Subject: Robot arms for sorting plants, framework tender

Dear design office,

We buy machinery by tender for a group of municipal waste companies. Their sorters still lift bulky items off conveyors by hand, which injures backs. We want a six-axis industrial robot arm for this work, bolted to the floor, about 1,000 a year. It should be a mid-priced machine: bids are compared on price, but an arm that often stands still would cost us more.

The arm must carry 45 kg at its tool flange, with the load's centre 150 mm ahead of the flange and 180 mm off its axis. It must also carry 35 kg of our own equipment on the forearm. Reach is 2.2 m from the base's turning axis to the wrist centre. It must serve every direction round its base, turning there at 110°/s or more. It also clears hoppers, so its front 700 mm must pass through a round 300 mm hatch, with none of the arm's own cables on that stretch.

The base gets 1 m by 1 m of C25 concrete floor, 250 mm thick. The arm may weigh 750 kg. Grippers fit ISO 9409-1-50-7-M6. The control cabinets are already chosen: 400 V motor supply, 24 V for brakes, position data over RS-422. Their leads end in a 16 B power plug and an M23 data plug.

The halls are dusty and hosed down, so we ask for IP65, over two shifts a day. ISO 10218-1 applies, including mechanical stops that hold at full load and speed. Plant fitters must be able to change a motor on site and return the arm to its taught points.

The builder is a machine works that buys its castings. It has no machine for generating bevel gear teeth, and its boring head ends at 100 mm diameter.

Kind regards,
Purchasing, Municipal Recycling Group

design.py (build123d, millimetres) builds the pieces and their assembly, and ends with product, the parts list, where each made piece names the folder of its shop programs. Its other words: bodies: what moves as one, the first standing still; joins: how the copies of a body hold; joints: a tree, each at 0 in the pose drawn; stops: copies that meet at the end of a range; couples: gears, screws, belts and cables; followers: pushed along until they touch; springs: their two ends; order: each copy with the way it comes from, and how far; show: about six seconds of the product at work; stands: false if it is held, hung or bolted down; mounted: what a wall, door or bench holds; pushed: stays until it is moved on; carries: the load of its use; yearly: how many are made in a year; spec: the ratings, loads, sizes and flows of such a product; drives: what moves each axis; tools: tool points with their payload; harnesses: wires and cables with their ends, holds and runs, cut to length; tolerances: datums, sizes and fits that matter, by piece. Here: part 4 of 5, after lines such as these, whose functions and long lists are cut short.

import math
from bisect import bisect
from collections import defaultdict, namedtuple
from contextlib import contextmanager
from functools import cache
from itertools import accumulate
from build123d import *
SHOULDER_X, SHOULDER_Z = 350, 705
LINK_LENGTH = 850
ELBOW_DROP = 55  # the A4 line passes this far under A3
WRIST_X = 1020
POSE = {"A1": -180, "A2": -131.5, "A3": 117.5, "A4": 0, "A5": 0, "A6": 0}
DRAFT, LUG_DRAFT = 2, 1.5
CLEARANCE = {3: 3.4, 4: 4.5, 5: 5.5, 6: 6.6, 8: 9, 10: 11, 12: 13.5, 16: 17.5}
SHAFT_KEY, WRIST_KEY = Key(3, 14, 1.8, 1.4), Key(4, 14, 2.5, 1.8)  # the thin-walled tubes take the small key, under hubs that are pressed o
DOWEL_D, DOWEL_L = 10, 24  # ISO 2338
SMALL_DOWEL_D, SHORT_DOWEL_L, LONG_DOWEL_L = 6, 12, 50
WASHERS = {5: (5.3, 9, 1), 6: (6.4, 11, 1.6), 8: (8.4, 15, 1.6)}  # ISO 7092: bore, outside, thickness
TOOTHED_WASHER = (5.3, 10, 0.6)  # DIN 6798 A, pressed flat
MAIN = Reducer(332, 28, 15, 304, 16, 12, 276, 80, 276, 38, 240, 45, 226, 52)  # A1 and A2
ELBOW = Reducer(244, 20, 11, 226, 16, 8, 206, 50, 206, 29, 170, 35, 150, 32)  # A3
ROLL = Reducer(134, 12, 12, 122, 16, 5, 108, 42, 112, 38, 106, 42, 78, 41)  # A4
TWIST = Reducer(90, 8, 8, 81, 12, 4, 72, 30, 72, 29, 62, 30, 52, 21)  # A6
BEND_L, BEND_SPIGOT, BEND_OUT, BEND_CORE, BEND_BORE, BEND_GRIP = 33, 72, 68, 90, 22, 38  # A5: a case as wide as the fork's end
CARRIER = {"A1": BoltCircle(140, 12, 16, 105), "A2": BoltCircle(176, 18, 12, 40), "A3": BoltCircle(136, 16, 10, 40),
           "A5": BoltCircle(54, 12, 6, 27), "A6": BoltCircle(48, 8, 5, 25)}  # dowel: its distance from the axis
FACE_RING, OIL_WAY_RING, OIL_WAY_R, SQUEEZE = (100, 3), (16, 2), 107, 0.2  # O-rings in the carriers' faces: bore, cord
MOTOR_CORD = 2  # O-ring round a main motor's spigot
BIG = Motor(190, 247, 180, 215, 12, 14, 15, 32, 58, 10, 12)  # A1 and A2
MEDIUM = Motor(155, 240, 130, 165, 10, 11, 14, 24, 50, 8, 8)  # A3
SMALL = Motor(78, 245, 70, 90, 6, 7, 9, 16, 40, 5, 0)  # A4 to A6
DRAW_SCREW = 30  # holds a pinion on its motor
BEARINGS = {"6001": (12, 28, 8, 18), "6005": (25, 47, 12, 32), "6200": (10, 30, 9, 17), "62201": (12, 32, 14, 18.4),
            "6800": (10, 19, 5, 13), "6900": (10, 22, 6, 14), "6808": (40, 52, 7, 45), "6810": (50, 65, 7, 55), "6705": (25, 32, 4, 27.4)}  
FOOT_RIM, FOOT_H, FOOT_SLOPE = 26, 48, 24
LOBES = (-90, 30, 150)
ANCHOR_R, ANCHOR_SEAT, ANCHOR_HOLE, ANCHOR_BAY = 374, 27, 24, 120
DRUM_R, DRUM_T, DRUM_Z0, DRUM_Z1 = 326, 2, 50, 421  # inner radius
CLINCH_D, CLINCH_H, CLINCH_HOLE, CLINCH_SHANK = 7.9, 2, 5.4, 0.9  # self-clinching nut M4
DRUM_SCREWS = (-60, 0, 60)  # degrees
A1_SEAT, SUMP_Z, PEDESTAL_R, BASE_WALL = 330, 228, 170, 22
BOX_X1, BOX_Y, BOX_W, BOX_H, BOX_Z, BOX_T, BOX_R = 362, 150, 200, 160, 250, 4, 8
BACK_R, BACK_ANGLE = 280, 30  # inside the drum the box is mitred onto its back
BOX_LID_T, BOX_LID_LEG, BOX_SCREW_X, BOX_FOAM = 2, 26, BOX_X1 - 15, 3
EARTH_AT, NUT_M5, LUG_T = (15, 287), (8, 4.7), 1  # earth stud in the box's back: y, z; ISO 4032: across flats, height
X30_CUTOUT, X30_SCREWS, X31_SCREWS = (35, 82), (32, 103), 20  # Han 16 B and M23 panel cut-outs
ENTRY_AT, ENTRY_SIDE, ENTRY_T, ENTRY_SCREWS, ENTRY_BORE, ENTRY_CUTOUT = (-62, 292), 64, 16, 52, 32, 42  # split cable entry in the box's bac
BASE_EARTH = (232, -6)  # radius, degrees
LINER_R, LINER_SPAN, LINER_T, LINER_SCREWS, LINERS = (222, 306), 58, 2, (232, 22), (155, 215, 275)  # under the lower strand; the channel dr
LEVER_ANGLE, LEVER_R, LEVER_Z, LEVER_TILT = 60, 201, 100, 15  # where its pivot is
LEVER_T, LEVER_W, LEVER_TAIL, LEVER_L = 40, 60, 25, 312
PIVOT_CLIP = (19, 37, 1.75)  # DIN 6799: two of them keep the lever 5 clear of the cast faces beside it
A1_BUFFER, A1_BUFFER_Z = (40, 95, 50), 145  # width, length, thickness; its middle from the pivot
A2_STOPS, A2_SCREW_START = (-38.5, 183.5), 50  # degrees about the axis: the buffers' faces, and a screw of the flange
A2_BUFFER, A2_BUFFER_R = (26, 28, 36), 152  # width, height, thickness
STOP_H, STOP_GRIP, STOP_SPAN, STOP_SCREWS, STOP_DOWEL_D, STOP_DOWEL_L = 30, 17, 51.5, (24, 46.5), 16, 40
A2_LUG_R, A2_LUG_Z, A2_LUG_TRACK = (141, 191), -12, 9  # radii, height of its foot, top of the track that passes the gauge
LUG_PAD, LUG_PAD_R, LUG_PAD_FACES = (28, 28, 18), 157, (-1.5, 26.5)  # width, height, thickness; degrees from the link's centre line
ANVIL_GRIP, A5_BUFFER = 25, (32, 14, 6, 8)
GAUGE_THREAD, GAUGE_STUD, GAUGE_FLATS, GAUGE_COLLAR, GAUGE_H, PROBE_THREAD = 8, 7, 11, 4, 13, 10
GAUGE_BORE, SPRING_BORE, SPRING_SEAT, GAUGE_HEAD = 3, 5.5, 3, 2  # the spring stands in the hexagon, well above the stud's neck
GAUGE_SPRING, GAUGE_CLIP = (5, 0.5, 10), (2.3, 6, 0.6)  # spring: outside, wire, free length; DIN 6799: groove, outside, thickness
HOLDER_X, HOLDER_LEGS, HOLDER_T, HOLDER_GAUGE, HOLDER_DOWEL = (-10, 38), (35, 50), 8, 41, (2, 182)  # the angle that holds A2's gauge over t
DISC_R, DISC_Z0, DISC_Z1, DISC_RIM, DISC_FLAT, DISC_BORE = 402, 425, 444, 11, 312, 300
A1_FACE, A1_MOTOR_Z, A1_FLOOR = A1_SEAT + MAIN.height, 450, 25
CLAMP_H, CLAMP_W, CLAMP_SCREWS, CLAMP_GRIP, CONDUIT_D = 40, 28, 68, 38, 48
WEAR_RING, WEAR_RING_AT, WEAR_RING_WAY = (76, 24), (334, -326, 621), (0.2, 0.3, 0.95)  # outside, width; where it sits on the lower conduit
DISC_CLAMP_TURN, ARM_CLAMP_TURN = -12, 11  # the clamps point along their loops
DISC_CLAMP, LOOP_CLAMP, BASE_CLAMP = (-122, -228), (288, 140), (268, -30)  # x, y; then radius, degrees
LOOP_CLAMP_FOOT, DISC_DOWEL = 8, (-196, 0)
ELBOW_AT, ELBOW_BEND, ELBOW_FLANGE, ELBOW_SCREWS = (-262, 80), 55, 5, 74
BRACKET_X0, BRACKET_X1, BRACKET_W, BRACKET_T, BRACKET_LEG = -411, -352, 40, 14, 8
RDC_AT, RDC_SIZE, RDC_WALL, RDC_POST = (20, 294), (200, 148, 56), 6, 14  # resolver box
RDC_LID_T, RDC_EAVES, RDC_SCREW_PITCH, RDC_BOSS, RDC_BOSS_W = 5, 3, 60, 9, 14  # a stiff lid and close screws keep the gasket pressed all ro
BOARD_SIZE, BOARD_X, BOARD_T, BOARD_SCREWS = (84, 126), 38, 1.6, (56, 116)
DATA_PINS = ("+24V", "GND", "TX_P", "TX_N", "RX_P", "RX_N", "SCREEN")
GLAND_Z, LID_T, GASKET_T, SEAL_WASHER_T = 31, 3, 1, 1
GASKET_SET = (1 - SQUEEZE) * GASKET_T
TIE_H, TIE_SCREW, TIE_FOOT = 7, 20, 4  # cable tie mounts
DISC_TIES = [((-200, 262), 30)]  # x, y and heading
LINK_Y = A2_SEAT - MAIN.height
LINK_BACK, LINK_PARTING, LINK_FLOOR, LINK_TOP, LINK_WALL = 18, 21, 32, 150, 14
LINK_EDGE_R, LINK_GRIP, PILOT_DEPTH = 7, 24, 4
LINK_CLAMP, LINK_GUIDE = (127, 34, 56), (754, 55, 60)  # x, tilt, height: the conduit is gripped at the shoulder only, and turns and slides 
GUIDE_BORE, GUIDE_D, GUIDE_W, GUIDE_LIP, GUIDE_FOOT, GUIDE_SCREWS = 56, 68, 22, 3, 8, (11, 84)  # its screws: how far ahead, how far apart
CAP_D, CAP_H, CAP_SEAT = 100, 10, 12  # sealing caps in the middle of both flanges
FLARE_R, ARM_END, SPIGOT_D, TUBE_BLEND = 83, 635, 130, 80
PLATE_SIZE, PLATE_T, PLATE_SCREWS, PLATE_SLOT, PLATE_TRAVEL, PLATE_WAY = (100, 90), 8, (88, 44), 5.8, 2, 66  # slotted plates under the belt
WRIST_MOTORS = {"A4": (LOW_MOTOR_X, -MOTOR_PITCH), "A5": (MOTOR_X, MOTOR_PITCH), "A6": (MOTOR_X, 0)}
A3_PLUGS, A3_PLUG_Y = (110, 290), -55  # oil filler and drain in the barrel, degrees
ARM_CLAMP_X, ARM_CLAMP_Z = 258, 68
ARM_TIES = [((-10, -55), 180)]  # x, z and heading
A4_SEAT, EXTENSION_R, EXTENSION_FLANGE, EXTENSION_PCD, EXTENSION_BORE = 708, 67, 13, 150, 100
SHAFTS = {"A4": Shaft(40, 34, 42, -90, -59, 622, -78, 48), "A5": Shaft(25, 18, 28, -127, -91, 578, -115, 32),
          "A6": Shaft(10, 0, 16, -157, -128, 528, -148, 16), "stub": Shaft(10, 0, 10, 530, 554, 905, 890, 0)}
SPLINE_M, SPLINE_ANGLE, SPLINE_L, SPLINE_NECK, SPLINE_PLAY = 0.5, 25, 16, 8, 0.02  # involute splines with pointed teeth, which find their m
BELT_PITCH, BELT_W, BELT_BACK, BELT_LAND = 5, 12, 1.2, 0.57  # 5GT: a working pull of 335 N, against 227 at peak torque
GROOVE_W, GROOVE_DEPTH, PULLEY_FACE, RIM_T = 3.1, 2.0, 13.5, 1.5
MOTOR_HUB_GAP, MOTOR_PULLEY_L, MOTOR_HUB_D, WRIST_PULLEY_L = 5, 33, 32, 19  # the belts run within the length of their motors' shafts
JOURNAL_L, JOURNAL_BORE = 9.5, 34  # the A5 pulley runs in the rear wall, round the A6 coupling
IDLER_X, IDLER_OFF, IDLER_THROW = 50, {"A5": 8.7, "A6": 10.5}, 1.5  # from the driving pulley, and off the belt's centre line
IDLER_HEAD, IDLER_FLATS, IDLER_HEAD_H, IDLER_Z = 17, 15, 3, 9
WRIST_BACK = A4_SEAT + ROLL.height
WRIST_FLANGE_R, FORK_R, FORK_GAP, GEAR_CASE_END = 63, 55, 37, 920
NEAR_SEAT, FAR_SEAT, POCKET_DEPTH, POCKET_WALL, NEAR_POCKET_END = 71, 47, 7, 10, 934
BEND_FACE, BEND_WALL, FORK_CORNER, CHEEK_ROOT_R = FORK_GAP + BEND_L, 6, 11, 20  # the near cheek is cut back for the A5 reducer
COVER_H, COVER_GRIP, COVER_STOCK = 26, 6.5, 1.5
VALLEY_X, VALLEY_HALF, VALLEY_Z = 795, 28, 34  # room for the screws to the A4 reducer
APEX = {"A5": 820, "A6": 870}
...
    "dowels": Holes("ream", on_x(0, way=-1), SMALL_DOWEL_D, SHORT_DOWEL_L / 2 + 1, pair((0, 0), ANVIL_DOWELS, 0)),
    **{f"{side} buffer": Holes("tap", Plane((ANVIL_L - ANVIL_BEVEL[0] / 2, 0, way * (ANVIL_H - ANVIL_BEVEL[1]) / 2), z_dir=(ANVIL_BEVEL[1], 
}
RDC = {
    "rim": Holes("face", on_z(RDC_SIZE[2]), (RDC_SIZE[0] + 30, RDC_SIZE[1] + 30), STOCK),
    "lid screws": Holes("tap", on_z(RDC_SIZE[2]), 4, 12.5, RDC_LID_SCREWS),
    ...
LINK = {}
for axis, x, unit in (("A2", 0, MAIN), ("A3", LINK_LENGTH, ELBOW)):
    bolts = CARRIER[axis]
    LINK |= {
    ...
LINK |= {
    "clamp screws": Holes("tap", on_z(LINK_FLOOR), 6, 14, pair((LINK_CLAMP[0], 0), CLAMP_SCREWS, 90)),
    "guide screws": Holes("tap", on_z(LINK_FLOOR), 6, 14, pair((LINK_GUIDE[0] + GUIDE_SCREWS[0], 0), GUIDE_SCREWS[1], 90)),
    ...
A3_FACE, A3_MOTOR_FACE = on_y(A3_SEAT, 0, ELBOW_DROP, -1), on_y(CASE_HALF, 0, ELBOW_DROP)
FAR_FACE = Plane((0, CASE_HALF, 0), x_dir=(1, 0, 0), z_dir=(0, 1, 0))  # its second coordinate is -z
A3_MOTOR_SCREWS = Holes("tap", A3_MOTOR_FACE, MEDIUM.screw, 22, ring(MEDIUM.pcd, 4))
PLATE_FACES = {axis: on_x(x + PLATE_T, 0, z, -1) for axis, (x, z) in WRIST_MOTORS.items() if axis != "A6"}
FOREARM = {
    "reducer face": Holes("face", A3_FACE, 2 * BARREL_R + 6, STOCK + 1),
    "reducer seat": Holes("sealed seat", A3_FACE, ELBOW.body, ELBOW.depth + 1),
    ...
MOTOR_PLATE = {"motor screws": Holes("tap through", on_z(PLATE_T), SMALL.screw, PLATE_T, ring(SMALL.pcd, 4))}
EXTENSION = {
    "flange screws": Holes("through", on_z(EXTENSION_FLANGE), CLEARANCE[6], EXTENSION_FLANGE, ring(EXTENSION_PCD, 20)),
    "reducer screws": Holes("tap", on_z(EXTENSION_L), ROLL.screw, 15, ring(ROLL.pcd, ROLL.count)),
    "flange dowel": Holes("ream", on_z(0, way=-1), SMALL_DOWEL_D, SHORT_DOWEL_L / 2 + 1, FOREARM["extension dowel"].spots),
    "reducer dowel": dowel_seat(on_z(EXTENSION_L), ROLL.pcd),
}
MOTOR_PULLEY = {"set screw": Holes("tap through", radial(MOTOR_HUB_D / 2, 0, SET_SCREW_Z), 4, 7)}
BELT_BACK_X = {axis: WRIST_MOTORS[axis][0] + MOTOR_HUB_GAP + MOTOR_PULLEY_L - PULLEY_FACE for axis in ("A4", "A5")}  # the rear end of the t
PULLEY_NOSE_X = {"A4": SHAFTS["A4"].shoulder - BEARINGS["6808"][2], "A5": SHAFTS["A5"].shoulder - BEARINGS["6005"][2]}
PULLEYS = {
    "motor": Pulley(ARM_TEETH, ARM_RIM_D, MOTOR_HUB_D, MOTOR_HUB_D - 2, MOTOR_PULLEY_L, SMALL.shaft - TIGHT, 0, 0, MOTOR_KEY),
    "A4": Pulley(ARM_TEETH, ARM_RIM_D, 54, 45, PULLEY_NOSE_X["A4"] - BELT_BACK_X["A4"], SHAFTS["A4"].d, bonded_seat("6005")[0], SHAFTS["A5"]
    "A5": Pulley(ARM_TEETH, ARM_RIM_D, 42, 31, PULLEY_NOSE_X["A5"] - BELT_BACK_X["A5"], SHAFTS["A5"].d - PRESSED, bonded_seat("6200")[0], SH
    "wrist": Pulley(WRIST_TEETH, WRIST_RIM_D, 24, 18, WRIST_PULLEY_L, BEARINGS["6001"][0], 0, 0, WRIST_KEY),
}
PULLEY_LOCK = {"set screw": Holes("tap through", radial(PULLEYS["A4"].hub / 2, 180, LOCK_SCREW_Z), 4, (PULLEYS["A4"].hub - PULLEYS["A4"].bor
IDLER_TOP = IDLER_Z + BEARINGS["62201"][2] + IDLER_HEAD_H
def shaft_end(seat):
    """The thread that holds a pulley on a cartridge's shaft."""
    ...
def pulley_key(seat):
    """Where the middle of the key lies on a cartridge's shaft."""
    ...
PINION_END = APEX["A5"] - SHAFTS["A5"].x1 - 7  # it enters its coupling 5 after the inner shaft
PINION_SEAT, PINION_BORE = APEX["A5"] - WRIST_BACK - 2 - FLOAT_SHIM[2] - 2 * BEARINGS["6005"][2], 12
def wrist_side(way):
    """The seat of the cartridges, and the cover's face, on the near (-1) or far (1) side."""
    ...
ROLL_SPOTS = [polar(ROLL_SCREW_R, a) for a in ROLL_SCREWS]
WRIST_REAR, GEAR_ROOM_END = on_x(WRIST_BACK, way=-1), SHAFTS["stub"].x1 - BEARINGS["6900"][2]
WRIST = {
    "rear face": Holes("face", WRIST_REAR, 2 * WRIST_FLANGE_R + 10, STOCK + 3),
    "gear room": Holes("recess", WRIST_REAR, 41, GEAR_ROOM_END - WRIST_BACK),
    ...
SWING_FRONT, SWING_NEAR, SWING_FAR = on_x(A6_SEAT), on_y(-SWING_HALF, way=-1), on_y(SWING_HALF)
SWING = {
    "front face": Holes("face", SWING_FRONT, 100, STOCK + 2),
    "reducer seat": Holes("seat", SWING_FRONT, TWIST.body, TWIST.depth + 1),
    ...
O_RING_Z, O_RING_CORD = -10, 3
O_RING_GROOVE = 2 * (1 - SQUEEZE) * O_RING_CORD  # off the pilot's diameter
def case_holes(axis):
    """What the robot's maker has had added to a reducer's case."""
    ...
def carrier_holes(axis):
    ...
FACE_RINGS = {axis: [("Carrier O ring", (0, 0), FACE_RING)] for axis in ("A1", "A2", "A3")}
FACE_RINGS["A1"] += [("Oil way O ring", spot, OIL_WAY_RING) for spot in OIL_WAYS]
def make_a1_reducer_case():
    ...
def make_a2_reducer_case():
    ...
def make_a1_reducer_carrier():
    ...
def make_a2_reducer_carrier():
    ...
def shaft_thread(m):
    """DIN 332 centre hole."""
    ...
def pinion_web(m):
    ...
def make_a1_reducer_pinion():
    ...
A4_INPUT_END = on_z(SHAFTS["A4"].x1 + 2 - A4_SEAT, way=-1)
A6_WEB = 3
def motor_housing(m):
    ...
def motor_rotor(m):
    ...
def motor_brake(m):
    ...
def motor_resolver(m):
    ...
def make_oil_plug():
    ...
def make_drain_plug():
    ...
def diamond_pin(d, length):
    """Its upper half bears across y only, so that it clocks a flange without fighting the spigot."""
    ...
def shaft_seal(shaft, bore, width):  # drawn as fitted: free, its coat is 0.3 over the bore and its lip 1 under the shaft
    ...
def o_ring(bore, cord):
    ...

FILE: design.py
def make_clinch_nut():
    return turned([(4, -CLINCH_SHANK), (CLINCH_HOLE, -CLINCH_SHANK), (CLINCH_HOLE, 0), (CLINCH_D, 0), (CLINCH_D, CLINCH_H), (4, CLINCH_H)])


def belt_line(wheels, h=0):
    """The line at h outside the pitch line, anticlockwise round wheels (centre, pitch radius); a negative radius runs on the belt's back."""
    leaves = [math.degrees(math.atan2(b[1] - a[1], b[0] - a[0]) - math.acos((r - q) / math.dist(a, b))) for (a, r), (b, q) in zip(wheels, wheels[1:] + wheels[:1])]
    edges = []
    for (a, r), (b, q), comes, goes in zip(wheels, wheels[1:] + wheels[:1], leaves, leaves[1:] + leaves[:1]):
        wrap = (goes - comes) % math.copysign(360, q)
        edges += [Edge.make_line(beside(a, r + h, comes), beside(b, q + h, comes)), Edge.make_three_point_arc(*(beside(b, q + h, comes + f * wrap) for f in (0, 0.5, 1)))]
    return edges


def toothed_belt(teeth, centres, idler=None):
    """Round two equal pulleys, at the origin and at y = centres, and past an idler."""
    r, land, tip = teeth * BELT_PITCH / (2 * math.pi), 0.03 - BELT_LAND, -BELT_LAND - 1.8
    wheels = [((0, 0), r), ((0, centres), r)] + ([((-idler, centres - IDLER_X), -BEARINGS["62201"][1] / 2 - BELT_BACK)] if idler else [])
    pitch_line = belt_line(wheels)
    run = [0, *accumulate(edge.length for edge in pitch_line)]

    def point(s, h):
        k = bisect(run, s % run[-1]) - 1
        edge, t = pitch_line[k], (s % run[-1] - run[k]) / pitch_line[k].length
        return edge @ t + (edge % t).cross(Vector(0, 0, h))

    inside = [point(k * BELT_PITCH + s, h) for k in range(round(run[-1] / BELT_PITCH)) for s, h in ((-1.45, land), (-0.8, tip), (0.8, tip), (1.45, land))]
    with BuildPart() as belt:
        extrude(Face(Wire(belt_line(wheels, BELT_BACK)), [Wire.make_polygon(inside)]), amount=BELT_W, dir=(0, 0, 1))
    return belt.part


def clamp_ring():
    half = [(CONDUIT_D, 22), (CONDUIT_D + 5, 22), (CONDUIT_D + 10, 19), (CONDUIT_D + 10, CLAMP_W / 2 - 2), (CONDUIT_D + 18, CLAMP_W / 2 - 2)]
    return turned(half + [(d, -z) for d, z in half[::-1]])


def make_loop_clamp():
    """Its screws lie under the conduit, so that it passes between the stop lever and the drum."""
    collar = clamp_ring()
    with BuildPart() as clamp:
        with BuildSketch():
            SlotOverall(CLAMP_SCREWS + 16, CLAMP_W)
            with Locations(pair((0, 0), CLAMP_SCREWS, 0)):
                Circle(CLEARANCE[6] / 2, mode=Mode.SUBTRACT)
        extrude(amount=LOOP_CLAMP_FOOT)
        Box(CLAMP_W, CLAMP_W, CLAMP_H - CONDUIT_D / 2 - 1, align=UP)
        with Locations(on_x(0, 0, CLAMP_H)):
            add(collar)
    return clamp.part


def conduit_clamp(tilt=0, height=CLAMP_H):
    collar = clamp_ring()
    with BuildPart() as clamp:
        with BuildSketch():
            SlotOverall(CLAMP_SCREWS + 16, CLAMP_W, rotation=90)
        extrude(amount=CLAMP_GRIP + 6)
        with Locations(Pos(0, 0, height) * Rot(0, 90 - tilt, 0)):
            add(collar)
            Cylinder(CONDUIT_D / 2, 80, mode=Mode.SUBTRACT)
        with Locations([(*spot, CLAMP_GRIP) for spot in pair((0, 0), CLAMP_SCREWS, 90)]):
            Cylinder(5.5, 50, align=UP, mode=Mode.SUBTRACT)
            Hole(CLEARANCE[6] / 2)
    return clamp.part


def make_conduit_guide():
    _, tilt, height = LINK_GUIDE
    eye, half, lip = Pos(0, 0, height) * Rot(0, 90 - tilt, 0), GUIDE_W / 2, GUIDE_LIP
    mouth = [(GUIDE_BORE, half - lip), (GUIDE_BORE + 2 * lip, half), (GUIDE_BORE + 2 * lip + 20, half + 30), (0, half + 30)]
    way = turned(mouth + [(d, -z) for d, z in mouth[::-1]])
    with BuildPart() as guide:
        with BuildSketch():
            with Locations((GUIDE_SCREWS[0], 0)):
                SlotOverall(GUIDE_SCREWS[1] + 14, 16, rotation=90)
            with Locations(pair((GUIDE_SCREWS[0], 0), GUIDE_SCREWS[1], 90)):
                Circle(CLEARANCE[6] / 2, mode=Mode.SUBTRACT)
        extrude(amount=GUIDE_FOOT)
        with BuildSketch(on_z(0, GUIDE_SCREWS[0])):
            RectangleRounded(14, GUIDE_BORE - 20, 4)
        extrude(amount=height - 14)
        with Locations(eye):
            Cylinder(GUIDE_D / 2, GUIDE_W)
            add(way, mode=Mode.SUBTRACT)
    return guide.part


def make_wear_ring():
    with BuildPart() as collar:
        add(flat_ring(CONDUIT_D - 1, *WEAR_RING))
        fillet(collar.edges().filter_by(GeomType.CIRCLE).group_by(SortBy.RADIUS)[-1], WEAR_RING[1] / 2 - 1)
        with Locations((0, 0, WEAR_RING[1] / 2)):  # a bead sits in a groove of the conduit
            Torus((CONDUIT_D - 1) / 2, 1.5)
    return collar.part


def make_conduit_elbow():
    with BuildPart() as elbow:
        with BuildSketch():
            RectangleRounded(ELBOW_SCREWS + 18, ELBOW_SCREWS + 18, 9)
            Circle(CONDUIT_D / 2, mode=Mode.SUBTRACT)
            with Locations(corners(ELBOW_SCREWS, ELBOW_SCREWS)):
                Circle(CLEARANCE[6] / 2, mode=Mode.SUBTRACT)
        extrude(amount=ELBOW_FLANGE)
        with BuildSketch(on_z(ELBOW_FLANGE)):
            Circle(CONDUIT_D / 2 + 3)
            Circle(CONDUIT_D / 2, mode=Mode.SUBTRACT)
        revolve(axis=Axis((0, -ELBOW_BEND, ELBOW_FLANGE), (1, 0, 0)), revolution_arc=90)
    return elbow.part


def make_tie_mount():
    with BuildPart() as mount:
        with Locations((0, TIE_SCREW / 2 - 2, 0)):
            Box(18, TIE_SCREW + 18, TIE_FOOT, align=UP)
        Box(18, 12, TIE_H, align=UP)
        with Locations((0, 0, TIE_FOOT)):
            Box(10, 12, 1.5, align=UP, mode=Mode.SUBTRACT)
        with Locations((0, TIE_SCREW)):
            Hole(CLEARANCE[5] / 2)
    return mount.part


GLAND_BORE = 17


def make_cable_gland():
    with BuildPart() as gland:
        with BuildSketch():
            RegularPolygon(18, 6, major_radius=False)
        extrude(amount=7)
        add(turned([(0, -8), (32, -8), (32, 12), (36, 12), (36, 24), (27, 31), (0, 31)]))
        add(turned([(0, -8), (25, -8), (25, 10), (GLAND_BORE, 16), (GLAND_BORE, 31), (0, 31)]), mode=Mode.SUBTRACT)
    return gland.part


def make_cable_entry():
    """Its two halves close round the cables, seal them, take their pull and earth their screens."""
    with BuildPart() as entry:
        with BuildSketch():
            RectangleRounded(ENTRY_SIDE, ENTRY_SIDE, 6)
            Circle(ENTRY_BORE / 2, mode=Mode.SUBTRACT)
        extrude(amount=ENTRY_T)
        machine(ENTRY)
    return entry.part


X30_FLANGE, X31_FLANGE = 4, 3
X30_PINS = [(6.5 * (i - 1.5), 7 * (j - 4.5)) for j in range(10) for i in range(4)]


def make_motor_connector_housing():
    with BuildPart() as housing:
        with BuildSketch():
            RectangleRounded(X30_SCREWS[0] + 11, X30_SCREWS[1] + 11, 4)
            with Locations(corners(*X30_SCREWS)):
                Circle(CLEARANCE[4] / 2, mode=Mode.SUBTRACT)
        extrude(amount=X30_FLANGE)
        with BuildSketch():
            RectangleRounded(X30_CUTOUT[0] + 7, X30_CUTOUT[1] + 8, 4)
        extrude(amount=29)
        Box(X30_CUTOUT[0] - 4, X30_CUTOUT[1] - 4, 60, mode=Mode.SUBTRACT)
    return housing.part


def make_motor_connector_insert():
    with BuildPart() as insert:
        with Locations((0, 0, -10)):
            Box(X30_CUTOUT[0] - 4, X30_CUTOUT[1] - 4, 32, align=UP)
        with BuildSketch(on_z(22)):
            with Locations(X30_PINS):
                Circle(1.5)
        extrude(amount=-8, mode=Mode.SUBTRACT)
    return insert.part


def make_data_connector_housing():
    with BuildPart() as housing:
        with BuildSketch():
            RectangleRounded(X31_SCREWS + 7, X31_SCREWS + 7, 3)
            with Locations(corners(X31_SCREWS, X31_SCREWS)):
                Circle(CLEARANCE[3] / 2, mode=Mode.SUBTRACT)
        extrude(amount=X31_FLANGE)
        Cylinder(11.2, 22, align=UP)
        Hole(9)
    return housing.part


def make_data_connector_insert():
    with BuildPart() as insert:
        add(turned([(0, -8), (18, -8), (18, 16), (0, 16)]))
        with Locations((0, 0, 16)):
            with PolarLocations(5.5, len(DATA_PINS)):
                Hole(0.8, 6)
    return insert.part


# ================================================================ Where every copy sits, in the order of assembly
WORLD = Location()
LINK_FRAME = on_y(LINK_Y, SHOULDER_X, SHOULDER_Z, -1).location * Rot(0, 0, -POSE["A2"])
ARM_FRAME = Pos(SHOULDER_X, 0, SHOULDER_Z) * Rot(0, POSE["A2"], 0) * Pos(LINK_LENGTH, 0, 0) * Rot(0, POSE["A3"], 0) * Pos(0, 0, -ELBOW_DROP)
WRIST_FRAME = ARM_FRAME * Rot(POSE["A4"], 0, 0)
SWING_FRAME = WRIST_FRAME * Pos(WRIST_X, 0, 0)
FLIP = Rot(180, 0, 0)
PLACES, BODIES, JOINS, BENCHES, FASTENERS = defaultdict(list), defaultdict(list), [], [[]], {}


def point(frame, *local):
    return tuple((frame * Pos(*local or (0, 0, 0))).position)


def heading(frame, *local):
    return tuple(Vector(point(frame, *local or (0, 0, 1))) - frame.position)


def copy(piece, body, at):
    PLACES[piece].append(at)
    BODIES[body].append(f"{piece}-{len(PLACES[piece])}")
    return BODIES[body][-1]


def put(copies, frame, travel, approach=None):
    """A step of the assembly: the copies come in along the frame's z, from `travel` away; `approach` leads them there."""
    way = {"path": [heading(frame, 0, 0, travel), heading(frame, *approach)]} if approach else {"from": heading(frame, 0, 0, math.copysign(1, travel)), "travel": abs(travel)}
    BENCHES[-1].append({"put": copies} | way)


def fit(piece, body, at, travel=60, approach=None, **join):
    name = copy(piece, body, at)
    put([name], at, travel, approach)
    JOINS.extend([name, other, how] for how, other in join.items())
    return name


@contextmanager
def bench(group, frame, travel, approach=None):
    """What is fitted inside this block is built aside, then brought in as one."""
    BENCHES.append([])
    yield
    steps = BENCHES.pop()
    BENCHES[-1].append({"group": group, "steps": steps})
    put(["@" + group], frame, travel, approach)


def screws(kind, length, body, frame, holes, grip, only=None, approach=None, spare=5):
    """Black and painted cap screws are class 12.9, tightened as 10.9 in and on aluminium. The earth screws have toothed washers; all others go in with medium threadlocker, which also seals them."""
    piece = f"{kind} M{holes.d}x{length}"
    standard, finish = {"Screw": ("ISO4762", "blackened steel"), "Painted screw": ("ISO4762", ORANGE), "Bright screw": ("ISO4762", "zinc steel"),
                        "Button screw": ("ISO7380", "blackened steel"), "Set screw": ("ISO4026", "blackened steel")}[kind]
    FASTENERS[piece] = {"bought": f"{standard} M{holes.d}x{length}", "finish": finish}
    face = frame * holes.face.location
    put([copy(piece, body, face * Pos(*spot, grip)) for k, spot in enumerate(holes.spots) if only is None or k in only], face, length + spare, approach)


def screwed_in(piece, body, frame, holes, lift=0, approach=None):
    face = frame * holes.face.location
    put([copy(piece, body, face * Pos(*spot, lift)) for spot in holes.spots], face, 20, approach)


def dowels(piece, body, frame, holes, into, sunk=SHORT_DOWEL_L / 2):
    for spot in holes.spots:
        fit(piece, body, frame * holes.face.location * Pos(*spot, -sunk) * Rot(0, 0, math.degrees(math.atan2(spot[1], spot[0]))), sunk + 10, press=into)


def bearing(size, at, outer, inner, travel=30, how=("glue", "press")):
    """outer, inner: the body of each ring and the copy that it is joined to; a ring with no join slides or is clamped. The glue is retaining compound."""
    rings = [copy(f"Bearing {size} {ring_name} ring", body, at) for ring_name, (body, _) in (("outer", outer), ("inner", inner))]
    JOINS.extend([name, seat, join] for name, (_, seat), join in zip(rings, (outer, inner), how) if seat)
    put(rings, at, travel)


def face_rings(axis, body, face):
    for piece, spot, (_, cord) in FACE_RINGS[axis]:
        fit(piece, body, face * Pos(*spot, (SQUEEZE - 0.5) * cord), 20)


def key(body, shaft, axis, d, z, approach=None):
    piece, size = ("Wrist key", WRIST_KEY) if d == BEARINGS["6001"][0] else ("Key", SHAFT_KEY)
    return fit(piece, body, axis * radial(d / 2 - size.seat, 0, z).location, 4, approach, press=shaft)


def reducer(axis, at, case_body, carrier_body, travel, *more):
    put([copy(f"{axis} reducer case", case_body, at[0]), copy(f"{axis} reducer carrier", carrier_body, at[-1]), *(copy(*part) for part in more)], at[0], travel)


def servo(size, body, axis, at):
    parts = [copy(f"{size} motor {part}", body, at) for part in ("housing", "brake", "resolver")]
    put([*parts, copy(f"{size} motor rotor", f"{axis} rotor", at)], at, -60)
    MOTORS[axis] = (parts[0], BODIES[f"{axis} rotor"][-1], at)


def main_motor(size, m, body, axis, frame, holes, turn, travel):
    at = frame * holes.face.location * Rot(0, 0, turn) * FLIP
    if m is BIG:
        fit("Motor O ring", body, at * Pos(0, 0, (0.5 - SQUEEZE) * MOTOR_CORD), -travel)
    with bench(f"{axis} motor", at, -travel):
        servo(size, body, axis, at)
        fit(f"{axis} reducer pinion", f"{axis} rotor", at, 70)
        screws("Screw", DRAW_SCREW, f"{axis} rotor", at, shaft_thread(m)["draw screw"], pinion_web(m), spare=110)
    screws("Screw", 30, body, frame, holes, m.flange)


def gauge(axis, body, frame, holes):
    at = GAUGES[axis] = frame * holes.face.location
    with bench(f"{axis} gauge", at, 20):
        fit("Gauge cartridge", body, at)
        fit("Gauge spring", body, at * Pos(0, 0, SPRING_SEAT), 20)
        pin = fit("Gauge pin", f"{axis} gauge pin", at, 30)
        put([clip := copy("Gauge clip", f"{axis} gauge pin", at * Pos(0, 0, -GAUGE_STUD - GAUGE_CLIP[2]))], at * on_x(0).location, 10)
        JOINS.append([clip, pin, "snap"])


def gear_cartridge(length, seat, body, shaft_body, at, turn):
    """A mitre shaft on two bearings in its cartridge, with its key. The seal runs on the sleeve between the bearings, which is bonded oil-tight to the shaft."""
    sleeve, axis, width = fit(f"{length} cartridge", body, at), at * Rot(0, 0, turn), BEARINGS["6001"][2]
    shaft = copy(f"{length} mitre shaft", shaft_body, axis)
    fit("Cartridge O ring", body, at * Pos(0, 0, seat - CARTRIDGE_RING_Z), -60)
    fit("Cartridge seal", body, at * Pos(0, 0, seat + CARTRIDGE_T - width - 1) * FLIP, -20, press=sleeve)
    bearing("6001", at * Pos(0, 0, CARTRIDGE_Z), (body, None), (shaft_body, shaft), -20)
    fit(f"{length} sleeve", shaft_body, at * Pos(0, 0, CARTRIDGE_Z + width), glue=shaft)
    bearing("6001", at * Pos(0, 0, seat + CARTRIDGE_T - width), (body, None), (shaft_body, shaft), 20)
    put([shaft], at, -80)
    key(shaft_body, shaft, axis, BEARINGS["6001"][0], pulley_key(seat))


def belt(piece, body, at):
    BENCHES[-1].append({"put": [copy(piece, body, at)], "in_place": "wound"})  # an endless belt is slipped over its pulleys while slack


def idler(axis, way):
    holes = WRIST[f"{axis} idler screw"]
    at = IDLERS[axis] = WRIST_FRAME * wrist_side(way)[0].location * Pos(APEX[axis] + IDLER_X, -IDLER_OFF[axis]) * Rot(0, 0, 180)
    fit("Idler sleeve", "wrist", at, 30)
    bearing("62201", at * Pos(0, 0, IDLER_Z), (f"{axis} idler", None), ("wrist", None))
    fit("Idler stud", "wrist", at, 30)
    screws("Button screw", 35, "wrist", WRIST_FRAME, holes, IDLER_TOP)


def clamp(body, frame, at, holes, approach=None):
    piece, tilt, height, travel = ("Angled conduit clamp", *LINK_CLAMP[1:], 120) if body == "link" else ("Conduit clamp", 0, CLAMP_H, 30)
    CLAMPS.append((fit(piece, body, frame * at, travel), frame * at * Pos(0, 0, height) * Rot(0, -tilt, 0)))
    screws("Screw", 50, body, frame, holes, CLAMP_GRIP, approach=approach, spare=70 if tilt else 40)


def tie_mounts(body, frame, holes, ties):
    for spot, angle in ties:
        at = frame * holes.face.location * Pos(*spot) * Rot(0, 0, angle)
        TIES.append((fit("Tie mount", body, at, 20), at))
    screws("Button screw", 12, body, frame, holes, TIE_FOOT)


ORANGE, BLACK, MOTOR_GREY = "#f4661b paint", "#16191c paint", "#2f363d paint"
MOTORS, IDLERS, GAUGES, CLAMPS, TIES = {}, {}, {}, [], []

# Base and A1
fit("Base", "base", WORLD)
screwed_in("Drain plug", "base", WORLD, BASE["drain"])
clamp("base", WORLD, BASE["clamp pad"].face.location * Rot(0, 0, BASE_CLAMP[1] - 90), BASE["clamp screws"])
for angle in LINERS:
    fit("Channel liner", "base", Rot(0, 0, angle) * Pos(0, 0, FOOT_H), 300)
screws("Button screw", 12, "base", WORLD, BASE["liner screws"], LINER_T)
screwed_in("Notch post", "base", WORLD, BASE["post thread"])
LEVER_AT = Rot(0, 0, LEVER_ANGLE) * Pos(LEVER_R, 0, LEVER_Z) * Rot(LEVER_TILT, 0, 0)
with bench("stop lever", WORLD, 300):
    lever = fit("Stop lever", "stop lever", LEVER_AT)
    for way in (-1, 1):
        fit("Lever buffer", "stop lever", LEVER_AT * on_y(way * LEVER_W / 2, 0, A1_BUFFER_Z, way).location, 10, glue=lever)
PIVOT_AT = LEVER_AT * on_x(0, way=-1).location * Rot(0, 0, -90)
fit("Lever pivot", "base", PIVOT_AT, -110, press="Base-1")
for z in PIVOT_GROOVES:
    put([clip := copy("Pivot clip", "base", PIVOT_AT * Pos(0, 0, z))], LEVER_AT, 340)
    JOINS.append([clip, "Lever pivot-1", "snap"])
A1_UNIT = Pos(0, 0, A1_SEAT)
with bench("A1 reducer", A1_UNIT, 100):
    reducer("A1", [A1_UNIT], "base", "column", 60)
    fit("Main O ring", "base", A1_UNIT * Pos(0, 0, O_RING_Z), -80)
    fit("Diamond pin", "column", A1_UNIT * Pos(-CARRIER["A1"].dowel, 0, MAIN.height - DOWEL_L / 2), 20, press="A1 reducer carrier-1")
screws("Screw", 40, "base", WORLD, BASE["reducer screws"], MAIN.grip)
face_rings("A1", "column", Pos(0, 0, A1_FACE))
with bench("column", WORLD, 100):
    fit("Column", "column", WORLD)
    fit("Main shaft seal", "column", Pos(0, 0, A1_FACE + 8.5) * FLIP, 20, press="Column-1")
    dowels("Diamond pin", "column", WORLD, COLUMN["disc dowel"], "Column-1", DOWEL_L / 2)
    fit("Disc", "column", WORLD, -100)
    screws("Screw", 20, "column", WORLD, COLUMN["disc screws"], DISC_Z1 - DISC_Z0 - DISC["screw seats"].depth)
    fit("Stop pin", "column", STOP_FACE.location, 50)
    screws("Screw", 40, "column", WORLD, COLUMN["stop pin screws"], STOP_PIN_GRIP)
    at = DISC["loop clamp screws"].face.location * Pos(*LOOP_AT) * Rot(0, 0, -LOOP_CLAMP[1] - 90)
    CLAMPS.append((fit("Loop clamp", "column", at, 30), at * Pos(0, 0, CLAMP_H)))
    screws("Bright screw", 20, "column", WORLD, DISC["loop clamp screws"], LOOP_CLAMP_FOOT)
screws("Screw", 50, "column", A1_UNIT, carrier_holes("A1")["screws"], A1_FLOOR)
screwed_in("Oil plug", "column", WORLD, COLUMN["A1 oil plugs"])
gauge("A1", "column", WORLD, DISC["A1 gauge"])
main_motor("Main", BIG, "column", "A1", WORLD, COLUMN["A1 motor screws"], 180, 500)

# A2 and the link arm
A2_UNIT, A2_CARRIER = A2_FACE.location * Rot(0, 0, A2_SCREW_START - 180 / MAIN.count), LINK_FRAME * Pos(0, 0, -MAIN.height)
with bench("A2 reducer", A2_UNIT, 200):
    reducer("A2", [A2_UNIT, A2_CARRIER], "column", "link", 60)
    fit("Main O ring", "column", A2_UNIT * Pos(0, 0, O_RING_Z), -80)
    fit("Diamond pin", "link", LINK_FRAME * Pos(-CARRIER["A2"].dowel, 0, -DOWEL_L / 2), 20, press="A2 reducer carrier-1")
UNDER_STOPS = {round((angle + way * a - A2_SCREW_START) * MAIN.count / 360) % MAIN.count for angle, way in zip(A2_STOPS, (-1, 1)) for a in STOP_SCREWS}
screws("Painted screw", 40, "column", WORLD, COLUMN["A2 reducer screws"], MAIN.grip, set(range(MAIN.count)) - UNDER_STOPS)
dowels("Stop dowel", "column", A2_UNIT, case_holes("A2")["stop dowels"], "A2 reducer case-1", STOP_DOWEL_L / 2)
for piece, angle, way in zip(("Stop block", "Rear stop block"), A2_STOPS, (-1, 1)):
    at = A2_FACE.location * Rot(0, 0, angle) * Pos(0, 0, MAIN.thick)
    with bench(piece.lower(), at, 50):
        block = fit(piece, "column", at)
        fit("Buffer pad" if way < 0 else "Rear buffer pad", "column", at * on_y(way * A2_BUFFER[2], A2_BUFFER_R, STOP_H / 2, -way).location, 10, glue=block)
screws("Painted screw", 70, "column", WORLD, COLUMN["A2 reducer screws"], MAIN.thick + STOP_GRIP, UNDER_STOPS)
fit("Main shaft seal", "column", A2_MOTOR_FACE.location * FLIP * Pos(0, 0, 7), -80, press="Column-1")
screwed_in("Oil plug", "column", WORLD, COLUMN["A2 oil plugs"])

main_motor("Main", BIG, "column", "A2", WORLD, COLUMN["A2 motor screws"], 180, 220)
dowels("Short dowel", "column", WORLD, COLUMN["holder dowel"], "Column-1")
fit("Gauge holder", "column", A2_FACE.location)
screws("Screw", 25, "column", WORLD, COLUMN["holder screw"], HOLDER_T)
gauge("A2", "column", A2_FACE.location, HOLDER["A2 gauge"])
face_rings("A2", "link", LINK_FRAME)
with bench("link arm", LINK_FRAME, 100):
    fit("Link arm", "link", LINK_FRAME)
    for angle, way in zip(LUG_PAD_FACES, (1, -1)):
        flank = LINK_FRAME * Rot(0, 0, angle) * Pos(LUG_PAD_R, way * LUG_PAD[2], A2_LUG_Z) * Rot(way * (90 + LUG_DRAFT), 0, 0)
        fit("Lug pad", "link", flank * Pos(0, way * LUG_PAD[1] / 2), 10, glue="Link arm-1")
screws("Painted screw", 45, "link", A2_CARRIER, carrier_holes("A2")["screws"], LINK_GRIP)

# Forearm: shafts, belts, four motors and the A3 reducer
ARM_AXIS = ARM_FRAME * on_x(0).location
A3_UNIT, A3_CARRIER = ARM_FRAME * A3_FACE.location, LINK_FRAME * Pos(LINK_LENGTH, 0, -ELBOW.height)
with bench("forearm", A3_UNIT, -100):
    fit("Forearm", "forearm", ARM_FRAME)
    bearing("6808", ARM_AXIS * Pos(0, 0, SHAFTS["A4"].shoulder - BEARINGS["6808"][2]), ("forearm", "Forearm-1"), ("A4 shaft", "Outer shaft-1"), -160)
    for axis, name, body, inner in (("A4", "Outer", "A4 shaft", ("6005", "A5 shaft", "Middle shaft-1")), ("A5", "Middle", "A5 shaft", ("6200", "A6 rotor", "Inner shaft-1")), ("A6", "Inner", "A6 rotor", None)):
        shaft = SHAFTS[axis]
        with bench(f"{axis} shaft", ARM_AXIS, 850):
            tube = fit(f"{name} shaft", body, ARM_AXIS)
            fit(f"{name} coupling", body, ARM_AXIS * Pos(0, 0, shaft.x1 - SPLINE_L - SPLINE_NECK), 30, glue=tube)
        key(body, tube, ARM_AXIS, shaft.d, shaft.key, approach=(-160, 0, 0))
        if inner:
            with bench(f"{axis} pulley", ARM_AXIS, -160):
                at = ARM_AXIS * Pos(0, 0, PULLEY_NOSE_X[axis]) * FLIP
                wheel = fit(f"{name} shaft pulley", body, at, press=tube)
                bearing(inner[0], ARM_AXIS * Pos(0, 0, BELT_BACK_X[axis] + PULLEYS[axis].recess_depth - BEARINGS[inner[0]][2]), (body, wheel), inner[1:], -70)
                if axis == "A4":
                    screws("Set screw", 5, body, at, PULLEY_LOCK["set screw"], 5 - (PULLEYS[axis].hub - shaft.d) / 2)  # started here; it is turned to the far face and tightened from there
            belt("Forearm belt", "forearm", ARM_AXIS * Pos(0, min(WRIST_MOTORS[axis][1], 0), BELT_BACK_X[axis] + (PULLEY_FACE - BELT_W) / 2))
    bearing("6810", ARM_AXIS * Pos(0, 0, BELT_BACK_X["A5"] - JOURNAL_L), ("forearm", "Forearm-1"), ("A5 shaft", wheel), -40)  # pressed flush with the journal's end; it takes the A5 belt's pull
    fit("Shaft coupling hub", "A6 rotor", ARM_AXIS * Pos(0, 0, SHAFTS["A6"].x0) * FLIP, 80, press=tube)
    for axis, (x, z) in WRIST_MOTORS.items():
        at, rotor = ARM_FRAME * on_x(x, 0, z).location, f"{axis} rotor"
        hub = at * Pos(0, 0, MOTOR_HUB_GAP)
        with bench(f"{axis} motor", at, -100):
            servo("Wrist", "forearm", axis, at)
            if axis in PLATE_FACES:
                fit("Motor plate", "forearm", ARM_FRAME * PLATE_FACES[axis].location, -40)
                screws("Bright screw", 16, "forearm", ARM_FRAME * PLATE_FACES[axis].location, MOTOR_PLATE["motor screws"], SMALL.flange)
                fit("Motor pulley", rotor, hub, 40, press=MOTORS[axis][1])  # pulleys and hub are shrunk on at 120 C, with no force on the motor's bearings
                screws("Set screw", 5, rotor, hub, MOTOR_PULLEY["set screw"], -1)
            else:
                fit("Motor coupling hub", rotor, at * Pos(0, 0, SMALL.reach), 30, press=MOTORS[axis][1])
                fit("Coupling spider", rotor, at * Pos(0, 0, SMALL.reach), 20)
        if axis in PLATE_FACES:
            screwed_in("Washer M5", "forearm", ARM_FRAME, FOREARM[f"{axis} plate screws"], PLATE_T)
            screws("Bright screw", 20, "forearm", ARM_FRAME, FOREARM[f"{axis} plate screws"], PLATE_T + WASHERS[5][2])
    screws("Bright screw", 20, "forearm", ARM_FRAME, FOREARM["A6 motor screws"], SMALL.flange)
    fit("Belt cover gasket", "forearm", ARM_FRAME * FAR_FACE.location)
    fit("Belt cover", "forearm", ARM_FRAME * FAR_FACE.offset(GASKET_SET).location)
    screws("Painted screw", 12, "forearm", ARM_FRAME, FOREARM["cover screws"], GASKET_SET + LID_T)
    fit("Elbow shaft seal", "forearm", A3_UNIT * Pos(0, 0, -ELBOW.depth - 8.5), 80, press="Forearm-1")
    dowels("Short diamond pin", "forearm", ARM_FRAME, FOREARM["reducer dowel"], "Forearm-1")
    with bench("A3 reducer", A3_UNIT, 100):
        reducer("A3", [A3_UNIT, A3_CARRIER], "forearm", "link", 60)
        fit("Elbow O ring", "forearm", A3_UNIT * Pos(0, 0, O_RING_Z), -50)
        fit("Diamond pin", "link", LINK_FRAME * Pos(LINK_LENGTH - CARRIER["A3"].dowel, 0, -DOWEL_L / 2), 20, press="A3 reducer carrier-1")
    screws("Painted screw", 30, "forearm", ARM_FRAME, FOREARM["reducer screws"], ELBOW.grip)
    face_rings("A3", "link", LINK_FRAME * Pos(LINK_LENGTH, 0))
    main_motor("Elbow", MEDIUM, "forearm", "A3", ARM_FRAME, A3_MOTOR_SCREWS, 180, 200)
    for k in (1, 2):
        screwed_in("Elbow buffer", "forearm", ARM_FRAME, FOREARM[f"buffer {k}"])
    for angle in A3_PLUGS:
        screwed_in("Painted oil plug", "forearm", ARM_FRAME, FOREARM[f"oil plug {angle}"], -1)
    screws("Painted screw", 12, "forearm", ARM_FRAME, FOREARM["spare thread"], 0)
screws("Painted screw", 40, "link", A3_CARRIER, carrier_holes("A3")["screws"], LINK_GRIP)
gauge("A3", "link", LINK_FRAME, LINK["A3 gauge"])
for x in (0, LINK_LENGTH):
    fit("Sealing cap", "link", LINK_FRAME * Pos(x, 0, LINK_FLOOR - CAP_SEAT), 120, press="Link arm-1")

# Extension and A4
EXTENSION_AT, A4_UNIT, WRIST_AXIS = ARM_AXIS * Pos(0, 0, ARM_END), ARM_AXIS * Pos(0, 0, A4_SEAT), WRIST_FRAME * on_x(0).location
dowels("Short diamond pin", "forearm", ARM_FRAME, FOREARM["extension dowel"], "Forearm-1")
fit("Extension", "forearm", EXTENSION_AT)
screwed_in("Washer M6", "forearm", EXTENSION_AT, EXTENSION["flange screws"])
screws("Painted screw", 30, "forearm", ARM_FRAME, FOREARM["extension screws"], EXTENSION_FLANGE + WASHERS[6][2])
dowels("Short diamond pin", "forearm", EXTENSION_AT, EXTENSION["reducer dowel"], "Extension-1")
with bench("A4 reducer", A4_UNIT, 100):
    reducer("A4", [A4_UNIT, WRIST_AXIS * Pos(0, 0, A4_SEAT)], "forearm", "wrist", 60, ("A4 reducer input", "A4 shaft", A4_UNIT))
    bearing("6705", A4_UNIT * A4_INPUT_END.location * FLIP, ("A4 shaft", "A4 reducer input-1"), ("A5 shaft", None), -20)  # carries the A5 and A6 shafts at their couplings, so that they do not whirl
    dowels("Short diamond pin", "wrist", WRIST_AXIS * Pos(0, 0, A4_SEAT), carrier_holes("A4")["dowel"], "A4 reducer carrier-1")
screws("Painted screw", 25, "forearm", EXTENSION_AT, EXTENSION["reducer screws"], ROLL.thick)
gauge("A4", "forearm", A4_UNIT, case_holes("A4")["gauge"])

# Wrist: A5, A6 and their gears and belts
SWING_AXIS, A6_UNIT = SWING_FRAME * on_x(0).location, SWING_FRAME * SWING_FRONT.location
CROSS = {"A5 cross shaft": (APEX["A5"], -1), "A5 input": (WRIST_X, -1), "A6 cross shaft": (APEX["A6"], 1), "A6 transfer shaft": (WRIST_X, 1)}
CROSS_AXIS = {body: WRIST_FRAME * on_y(0, x, way=way).location for body, (x, way) in CROSS.items()}
PINION_AT, A5_UNIT = ARM_AXIS * Pos(0, 0, APEX["A5"]) * FLIP, CROSS_AXIS["A5 input"]
MESH = 90  # a cross gear is turned so that a tooth meets its mate's gap
with bench("wrist", WRIST_AXIS, 240):
    fit("Wrist body", "wrist", WRIST_FRAME)
    fit("Shim ring", "wrist", WRIST_AXIS * Pos(0, 0, SHAFTS["stub"].x1), -170)
    with bench("stub shafts", WRIST_AXIS, -300):  # pressed together on the bench, with the anvil under the inner shaft
        stub = fit("Wrist inner shaft", "A6 rotor", ARM_AXIS)
        key("A6 rotor", stub, ARM_AXIS, SHAFTS["stub"].d, SHAFTS["stub"].key)
        fit("Mitre gear", "A6 rotor", ARM_AXIS * Pos(0, 0, APEX["A6"]), 40, press=stub)
        bearing("6900", WRIST_AXIS * Pos(0, 0, GEAR_ROOM_END), ("wrist", "Wrist body-1"), ("A6 rotor", "Wrist inner shaft-1"), 30)
        with bench("A5 stub shaft", WRIST_AXIS, -300):
            hollow = fit("Hollow mitre shaft", "A5 shaft", PINION_AT)
            fit("Hollow shaft seal", "wrist", PINION_AT * Pos(0, 0, PINION_SEAT) * FLIP, -220, press="Wrist body-1")
            fit("Inner shaft seal", "A5 shaft", PINION_AT * Pos(0, 0, PINION_END - BEARINGS["6800"][2] - 1) * FLIP, -20, press=hollow)
            for k in range(2):
                bearing("6005", PINION_AT * Pos(0, 0, PINION_SEAT + k * BEARINGS["6005"][2]), ("wrist", None), ("A5 shaft", hollow), 220)  # shut in by the A4 carrier's pilot
            bearing("6800", PINION_AT * Pos(0, 0, PINION_END - BEARINGS["6800"][2]), ("A5 shaft", hollow), ("A6 rotor", stub))
    fit("Float shim", "wrist", PINION_AT * Pos(0, 0, PINION_SEAT + 2 * BEARINGS["6005"][2]), 240)
    for pin, spot in zip(("Short dowel", "Short diamond pin"), ANVIL["dowels"].spots):
        dowels(pin, "wrist", WRIST_FRAME, WRIST["anvil dowels"]._replace(spots=[spot]), "Wrist body-1")
    with bench("stop anvil", WRIST_AXIS, 170):
        fit("Stop anvil", "wrist", WRIST_FRAME * Pos(GEAR_CASE_END, 0))
        for side in ("upper", "lower"):
            screwed_in("Wrist buffer", "wrist", WRIST_FRAME * Pos(GEAR_CASE_END, 0), ANVIL[f"{side} buffer"])
    screws("Screw", 35, "wrist", WRIST_FRAME, WRIST["anvil screws"], ANVIL_GRIP)
    put([copy("A5 reducer case", "wrist", A5_UNIT), copy("A5 reducer carrier", "swing", A5_UNIT), copy("A5 reducer input", "A5 input", A5_UNIT * Rot(0, 0, MESH))], A5_UNIT, -30, (130, 0, 0))
    screws("Screw", 16, "wrist", A5_UNIT, case_holes("A5")["screws"], BEND_WALL)
    with bench("swing housing", A5_UNIT, -SWING_PILOT - 0.25, (120, 0, 0)):
        fit("Swing housing", "swing", SWING_FRAME)
        screwed_in("Painted oil plug", "swing", SWING_FRAME, SWING["oil plug"], -1)
        fit("Trunnion seal", "swing", CROSS_AXIS["A6 transfer shaft"] * Pos(0, 0, SWING_HALF - BEARINGS["6808"][2] - 0.2) * FLIP, -20, press="Swing housing-1")
        bearing("6808", CROSS_AXIS["A6 transfer shaft"] * Pos(0, 0, SWING_HALF - BEARINGS["6808"][2]), ("swing", "Swing housing-1"), ("wrist", None))  # floats on the trunnion
        fit("Cartridge shim", "swing", SWING_AXIS * Pos(0, 0, NEAR_SEAT))
        with bench("A6 input cartridge", SWING_AXIS, 130):
            gear_cartridge("Long", NEAR_SEAT, "swing", "A6 input", SWING_AXIS, 0)
        screws("Screw", 10, "swing", SWING_FRAME, SWING["cartridge screws"], CARTRIDGE_T, spare=50)
        dowels("Fine diamond pin", "swing", SWING_FRAME, SWING["reducer dowel"], "Swing housing-1")
        with bench("A6 reducer", A6_UNIT, 70):
            reducer("A6", [A6_UNIT], "swing", "flange", 70, ("A6 reducer input", "A6 input", A6_UNIT))
            dowels("Short diamond pin", "flange", A6_UNIT, carrier_holes("A6")["dowel"], "A6 reducer carrier-1")
        screws("Painted screw", 16, "swing", SWING_FRAME, SWING["reducer screws"], TWIST.thick)
        screws("Button screw", 12, "A6 input", SWING_AXIS, shaft_end(NEAR_SEAT)["end screw"], 0.5 + A6_WEB)
        gauge("A6", "swing", A6_UNIT, case_holes("A6")["gauge"])
        fit("Tool flange", "flange", A6_UNIT * Pos(0, 0, TWIST.height))
        screws("Screw", 16, "flange", A6_UNIT, carrier_holes("A6")["screws"], TOOL_GRIP)
    dowels("Long dowel", "swing", A5_UNIT, carrier_holes("A5")["dowel"], "A5 reducer carrier-1", LONG_DOWEL_L)
    screws("Screw", 50, "swing", SWING_FRAME, SWING["carrier screws"], BEND_GRIP, spare=30)
    gauge("A5", "wrist", WRIST_FRAME, WRIST["A5 gauge"])  # under the far cover
    key("A5 input", "A5 reducer input-1", A5_UNIT * Rot(0, 0, MESH), BEARINGS["6001"][0], pulley_key(NEAR_SEAT))
    for body, length, seat, holes in (("A5 cross shaft", "Long", NEAR_SEAT, "near cartridge screws"), ("A6 cross shaft", "Short", FAR_SEAT, "far cartridge screws"),
                                      ("A6 transfer shaft", "Short", FAR_SEAT, "trunnion screws")):
        fit("Cartridge shim", "wrist", CROSS_AXIS[body] * Pos(0, 0, seat), 30)
        with bench(f"{body} cartridge", CROSS_AXIS[body], 90):
            gear_cartridge(length, seat, "wrist", body, CROSS_AXIS[body], MESH)
        screws("Screw", 10, "wrist", WRIST_FRAME, WRIST[holes], CARTRIDGE_T)
    for body, (x, way) in CROSS.items():
        seat = FAR_SEAT if way > 0 else NEAR_SEAT
        at = CROSS_AXIS[body] * Rot(0, 0, MESH) * Pos(0, 0, seat + CARTRIDGE_T)
        fit("Wrist pulley", body, at, 30)
        fit("Pulley rim", body, at * Pos(0, 0, WRIST_PULLEY_L), 20)
        screws("Button screw", 12, body, CROSS_AXIS[body], shaft_end(seat)["end screw"], 0.5 + RIM_T)
        if x == WRIST_X:
            belt(f"{body[:2]} belt", "wrist", at * Pos(0, 0, WRIST_PULLEY_L - (PULLEY_FACE + BELT_W) / 2))
            idler(body[:2], way)
    for way, holes in ((-1, "near cover screws"), (1, "far cover screws")):
        at = WRIST_FRAME * wrist_side(way)[1].location
        fit("Wrist gasket", "wrist", at, 30)
        fit("Wrist cover", "wrist", at * Pos(0, 0, GASKET_SET), 30)
        screws("Painted screw", 16, "wrist", WRIST_FRAME, WRIST[holes], GASKET_SET + COVER_GRIP)
    for name in ("filler", "drain"):
        screwed_in("Oil plug", "wrist", WRIST_FRAME, WRIST[name])
for half, way in (({0, 1, 2}, 1), ({3, 4, 5}, -1)):
    seat = WRIST_AXIS * Pos(0, 0, VALLEY_X)
    put([copy("Washer M8", "wrist", seat * Pos(*ROLL_SPOTS[k])) for k in sorted(half)], seat, 3, (0, 40 * way, 0))
    screws("Painted screw", 60, "wrist", WRIST_AXIS * Pos(0, 0, A4_SEAT), carrier_holes("A4")["screws"], VALLEY_X - WRIST_BACK + WASHERS[8][2], half, (0, 40 * way, 0))

# Cable fittings, resolver box, drum and connector box
clamp("column", WORLD, Pos(*DISC_CLAMP, DISC_Z1) * Rot(0, 0, DISC_CLAMP_TURN), DISC["clamp screws"], approach=(0, -300, 0))
clamp("link", LINK_FRAME, Pos(LINK_CLAMP[0], 0, LINK_FLOOR) * Rot(0, 0, 180), LINK["clamp screws"], (0, 0, 60))
GUIDE_AT = LINK_FRAME * Pos(LINK_GUIDE[0], 0, LINK_FLOOR)
put([copy("Conduit guide", "link", GUIDE_AT)], GUIDE_AT * Rot(0, 45, 0), 130)
screws("Bright screw", 20, "link", LINK_FRAME, LINK["guide screws"], GUIDE_FOOT, spare=100)
clamp("forearm", ARM_FRAME, Pos(ARM_CLAMP_X, 0, ARM_CLAMP_Z) * Rot(0, 0, 90 + ARM_CLAMP_TURN), FOREARM["clamp screws"])
fit("Conduit elbow", "column", Pos(*ELBOW_AT, DISC_Z1))
screws("Bright screw", 20, "column", WORLD, DISC["elbow screws"], ELBOW_FLANGE)
tie_mounts("column", WORLD, DISC["tie screws"], DISC_TIES)
tie_mounts("forearm", ARM_FRAME, FOREARM["tie screws"], [((x, -z), a) for (x, z), a in ARM_TIES])
fit("Gauge bracket", "column", WORLD)
screws("Bright screw", 30, "column", WORLD, DISC["bracket screws"], BRACKET_T)
screwed_in("Gauge pointer", "column", WORLD, BRACKET["pointer"])
EARTHS = (("base", WORLD, BASE, (*polar(250, BASE_EARTH[1]), 120)), ("column", WORLD, DISC, None), ("link", LINK_FRAME, LINK, None), ("forearm", ARM_FRAME, FOREARM, None))
RDC_FRAME = Pos(*RDC_AT, DISC_Z1)
fit("Resolver box", "column", RDC_FRAME)
screwed_in("Sealing washer", "column", RDC_FRAME, RDC["feet"])
screws("Screw", 16, "column", WORLD, DISC["box screws"], RDC_WALL - 1 + SEAL_WASHER_T)
screwed_in("Cable gland", "column", RDC_FRAME, RDC["gland"])
fit("Resolver board", "column", RDC_FRAME * Pos(BOARD_X, 0, RDC_POST))
screws("Screw", 8, "column", RDC_FRAME, RDC["board screws"], BOARD_T)
EARTH_STUD = BACK_AT * Pos(*EARTH_AT, BOX_T)
with bench("connector box", BACK_AT, 300):
    fit("Connector box", "base", WORLD)
    fit("Box back", "base", BACK_AT, -60, weld="Connector box-1")  # a tight seam all round
    fit("Cable shelf", "base", Rot(0, 0, BACK_ANGLE) * Pos(0, 0, BOX_Z + BOX_H / 2), weld="Connector box-1")
    for kind, face, length, grip in (("Motor", X30_FACE, 8, X30_FLANGE), ("Data", X31_FACE, 8, X31_FLANGE)):
        put([copy(f"{kind} connector {part}", "base", face.location) for part in ("housing", "insert")], face.location, 60)
        screws("Screw", length, "base", WORLD, BOX[f"{kind.lower()} connector screws"], grip)
    screws("Bright screw", 16, "base", BACK_AT, BOX_BACK["earth stud"], 0)
    fit("Earth nut", "base", EARTH_STUD, 110)
put([copy("Box washer", "base", BOX_PAD.location * Pos(*spot, BOX_T)) for spot in BASE["box screws"].spots], BACK_AT, 110)
screws("Screw", 20, "base", WORLD, BASE["box screws"], BOX_T + SEAL_WASHER_T, spare=100)
for body, frame, features, approach in EARTHS:  # on bare metal, under the earth wire's lugs
    screwed_in("Toothed washer", body, frame, features["earth screws"], approach=approach)
fit("Cable entry", "base", ENTRY_FACE.location, 5, (-200, 0, 0))

# The cable set is laid now, with the drum open; then its entry and lugs are screwed tight and the covers go on
screws("Screw", 12, "base", ENTRY_FACE.location, ENTRY["screws"], BOX_T, spare=100)
fit("Wear ring", "column", Plane(WEAR_RING_AT, z_dir=WEAR_RING_WAY).location, 30)  # it grips the conduit close to A2's axis, and is counted with the column
fit("Earth nut", "base", EARTH_STUD * Pos(0, 0, NUT_M5[1] + LUG_T), 110)
for body, frame, features, approach in EARTHS:
    screws("Bright screw", 12, body, frame, features["earth screws"], TOOTHED_WASHER[2] + LUG_T, approach=approach)
for name, turn in (("Front", 0), ("Rear", 180)):
    side = Rot(0, 0, turn)
    outward = side * on_x(0).location
    with bench(f"{name} drum half", outward, 360):
        put([shell := copy(f"{name} drum shell", "base", side)], outward, 60)
        put([band := copy("Drum band", "base", side)], outward, 360)
        JOINS.append([band, shell, "weld"])
        for holes in (holes for holes in SHELL.values() if holes.kind == "drill"):
            fit("Clinch nut", "base", side * holes.face.offset(-DRUM_T).location * FLIP, 10, press=shell)
    for angle in DRUM_SCREWS:
        screws("Button screw", 12, "base", WORLD, BASE[f"drum screw {angle + turn}"], DRUM_T)
for turn in (-90, 90):
    put([copy("Seam strap", "base", Rot(0, 0, turn))], radial(0, turn, 0).location, 10)
    for holes in STRAP.values():
        screws("Button screw", 6, "base", Rot(0, 0, turn), holes._replace(d=4), 0)
with bench("box lid", on_x(0).location, 40):
    fit("Box lid", "base", WORLD)
    fit("Box seal", "base", on_x(BOX_X1 + BOX_LID_T - BOX_FOAM, BOX_Y, BOX_Z).location, -40, glue="Box lid-1")
for name in ("top", "bottom"):
    screws("Button screw", 6, "base", WORLD, BOX[f"lid screws {name}"], BOX_LID_T)
fit("Resolver box gasket", "column", RDC_FRAME * Pos(0, 0, RDC_SIZE[2]), 30)
fit("Resolver box lid", "column", RDC_FRAME * Pos(0, 0, RDC_SIZE[2] + GASKET_SET), 30)

screws("Screw", 16, "column", RDC_FRAME, RDC["lid screws"], GASKET_SET + RDC_LID_T)
for piece, z in (("Anchor stud", 60), ("Anchor washer", ANCHOR_SEAT), ("Anchor nut", ANCHOR_SEAT + 3)):
    for angle in LOBES:
        fit(piece, "base", Rot(0, 0, angle) * Pos(ANCHOR_R, 0, z), approach=(120, 0, 0))


def placed(name, piece):
    return [place * piece for place in PLACES[name]]


if __name__ == "__main__":
    assembly = Compound(children=[
        *placed("Base", make_base()),  # Base
        *placed("Drain plug", make_drain_plug()),  # Drain plug
        *placed("Conduit clamp", conduit_clamp()),  # Conduit clamp
        *placed("Toothed washer", flat_ring(*TOOTHED_WASHER)),  # Toothed washer
        *placed("Notch post", make_notch_post()),  # Notch post
        *placed("Stop lever", make_stop_lever()),  # Stop lever
        *placed("Lever buffer", make_lever_buffer()),  # Lever buffer
        *placed("Lever pivot", make_lever_pivot()),  # Lever pivot
        *placed("Pivot clip", e_clip(*PIVOT_CLIP)),  # Pivot clip
        *placed("Channel liner", make_channel_liner()),  # Channel liner
        *placed("A1 reducer case", make_a1_reducer_case()),  # A1 reducer case
        *placed("A1 reducer carrier", make_a1_reducer_carrier()),  # A1 reducer carrier
        *placed("Main O ring", o_ring(MAIN.body - O_RING_GROOVE, O_RING_CORD)),  # Main O ring
        *placed("Diamond pin", diamond_pin(DOWEL_D, DOWEL_L)),  # Diamond pin
        *placed("Short diamond pin", diamond_pin(SMALL_DOWEL_D, SHORT_DOWEL_L)),  # Short diamond pin
        *placed("Carrier O ring", o_ring(*FACE_RING)),  # Carrier O ring
        *placed("Oil way O ring", o_ring(*OIL_WAY_RING)),  # Oil way O ring
        *placed("Motor O ring", o_ring(BIG.pilot, MOTOR_CORD)),  # Motor O ring
        *placed("Loop clamp", make_loop_clamp()),  # Loop clamp
        *placed("Column", make_column()),  # Column
        *placed("Main shaft seal", shaft_seal(50, 72, 8)),  # Main shaft seal
        *placed("Disc", make_disc()),  # Disc
        *placed("Stop pin", make_stop_pin()),  # Stop pin
        *placed("Oil plug", make_oil_plug()),  # Oil plug
        *placed("Main motor housing", motor_housing(BIG)),  # Main motor housing
        *placed("Main motor brake", motor_brake(BIG)),  # Main motor brake
        *placed("Main motor resolver", motor_resolver(BIG)),  # Main motor resolver
        *placed("Main motor rotor", motor_rotor(BIG)),  # Main motor rotor
        *placed("A1 reducer pinion", make_a1_reducer_pinion()),  # A1 reducer pinion
        *placed("A2 reducer case", make_a2_reducer_case()),  # A2 reducer case
        *placed("A2 reducer carrier", make_a2_reducer_carrier()),  # A2 reducer carrier
        *placed("Stop block", make_stop_block()),  # Stop block
        *placed("Rear stop block", make_rear_stop_block()),  # Rear stop block
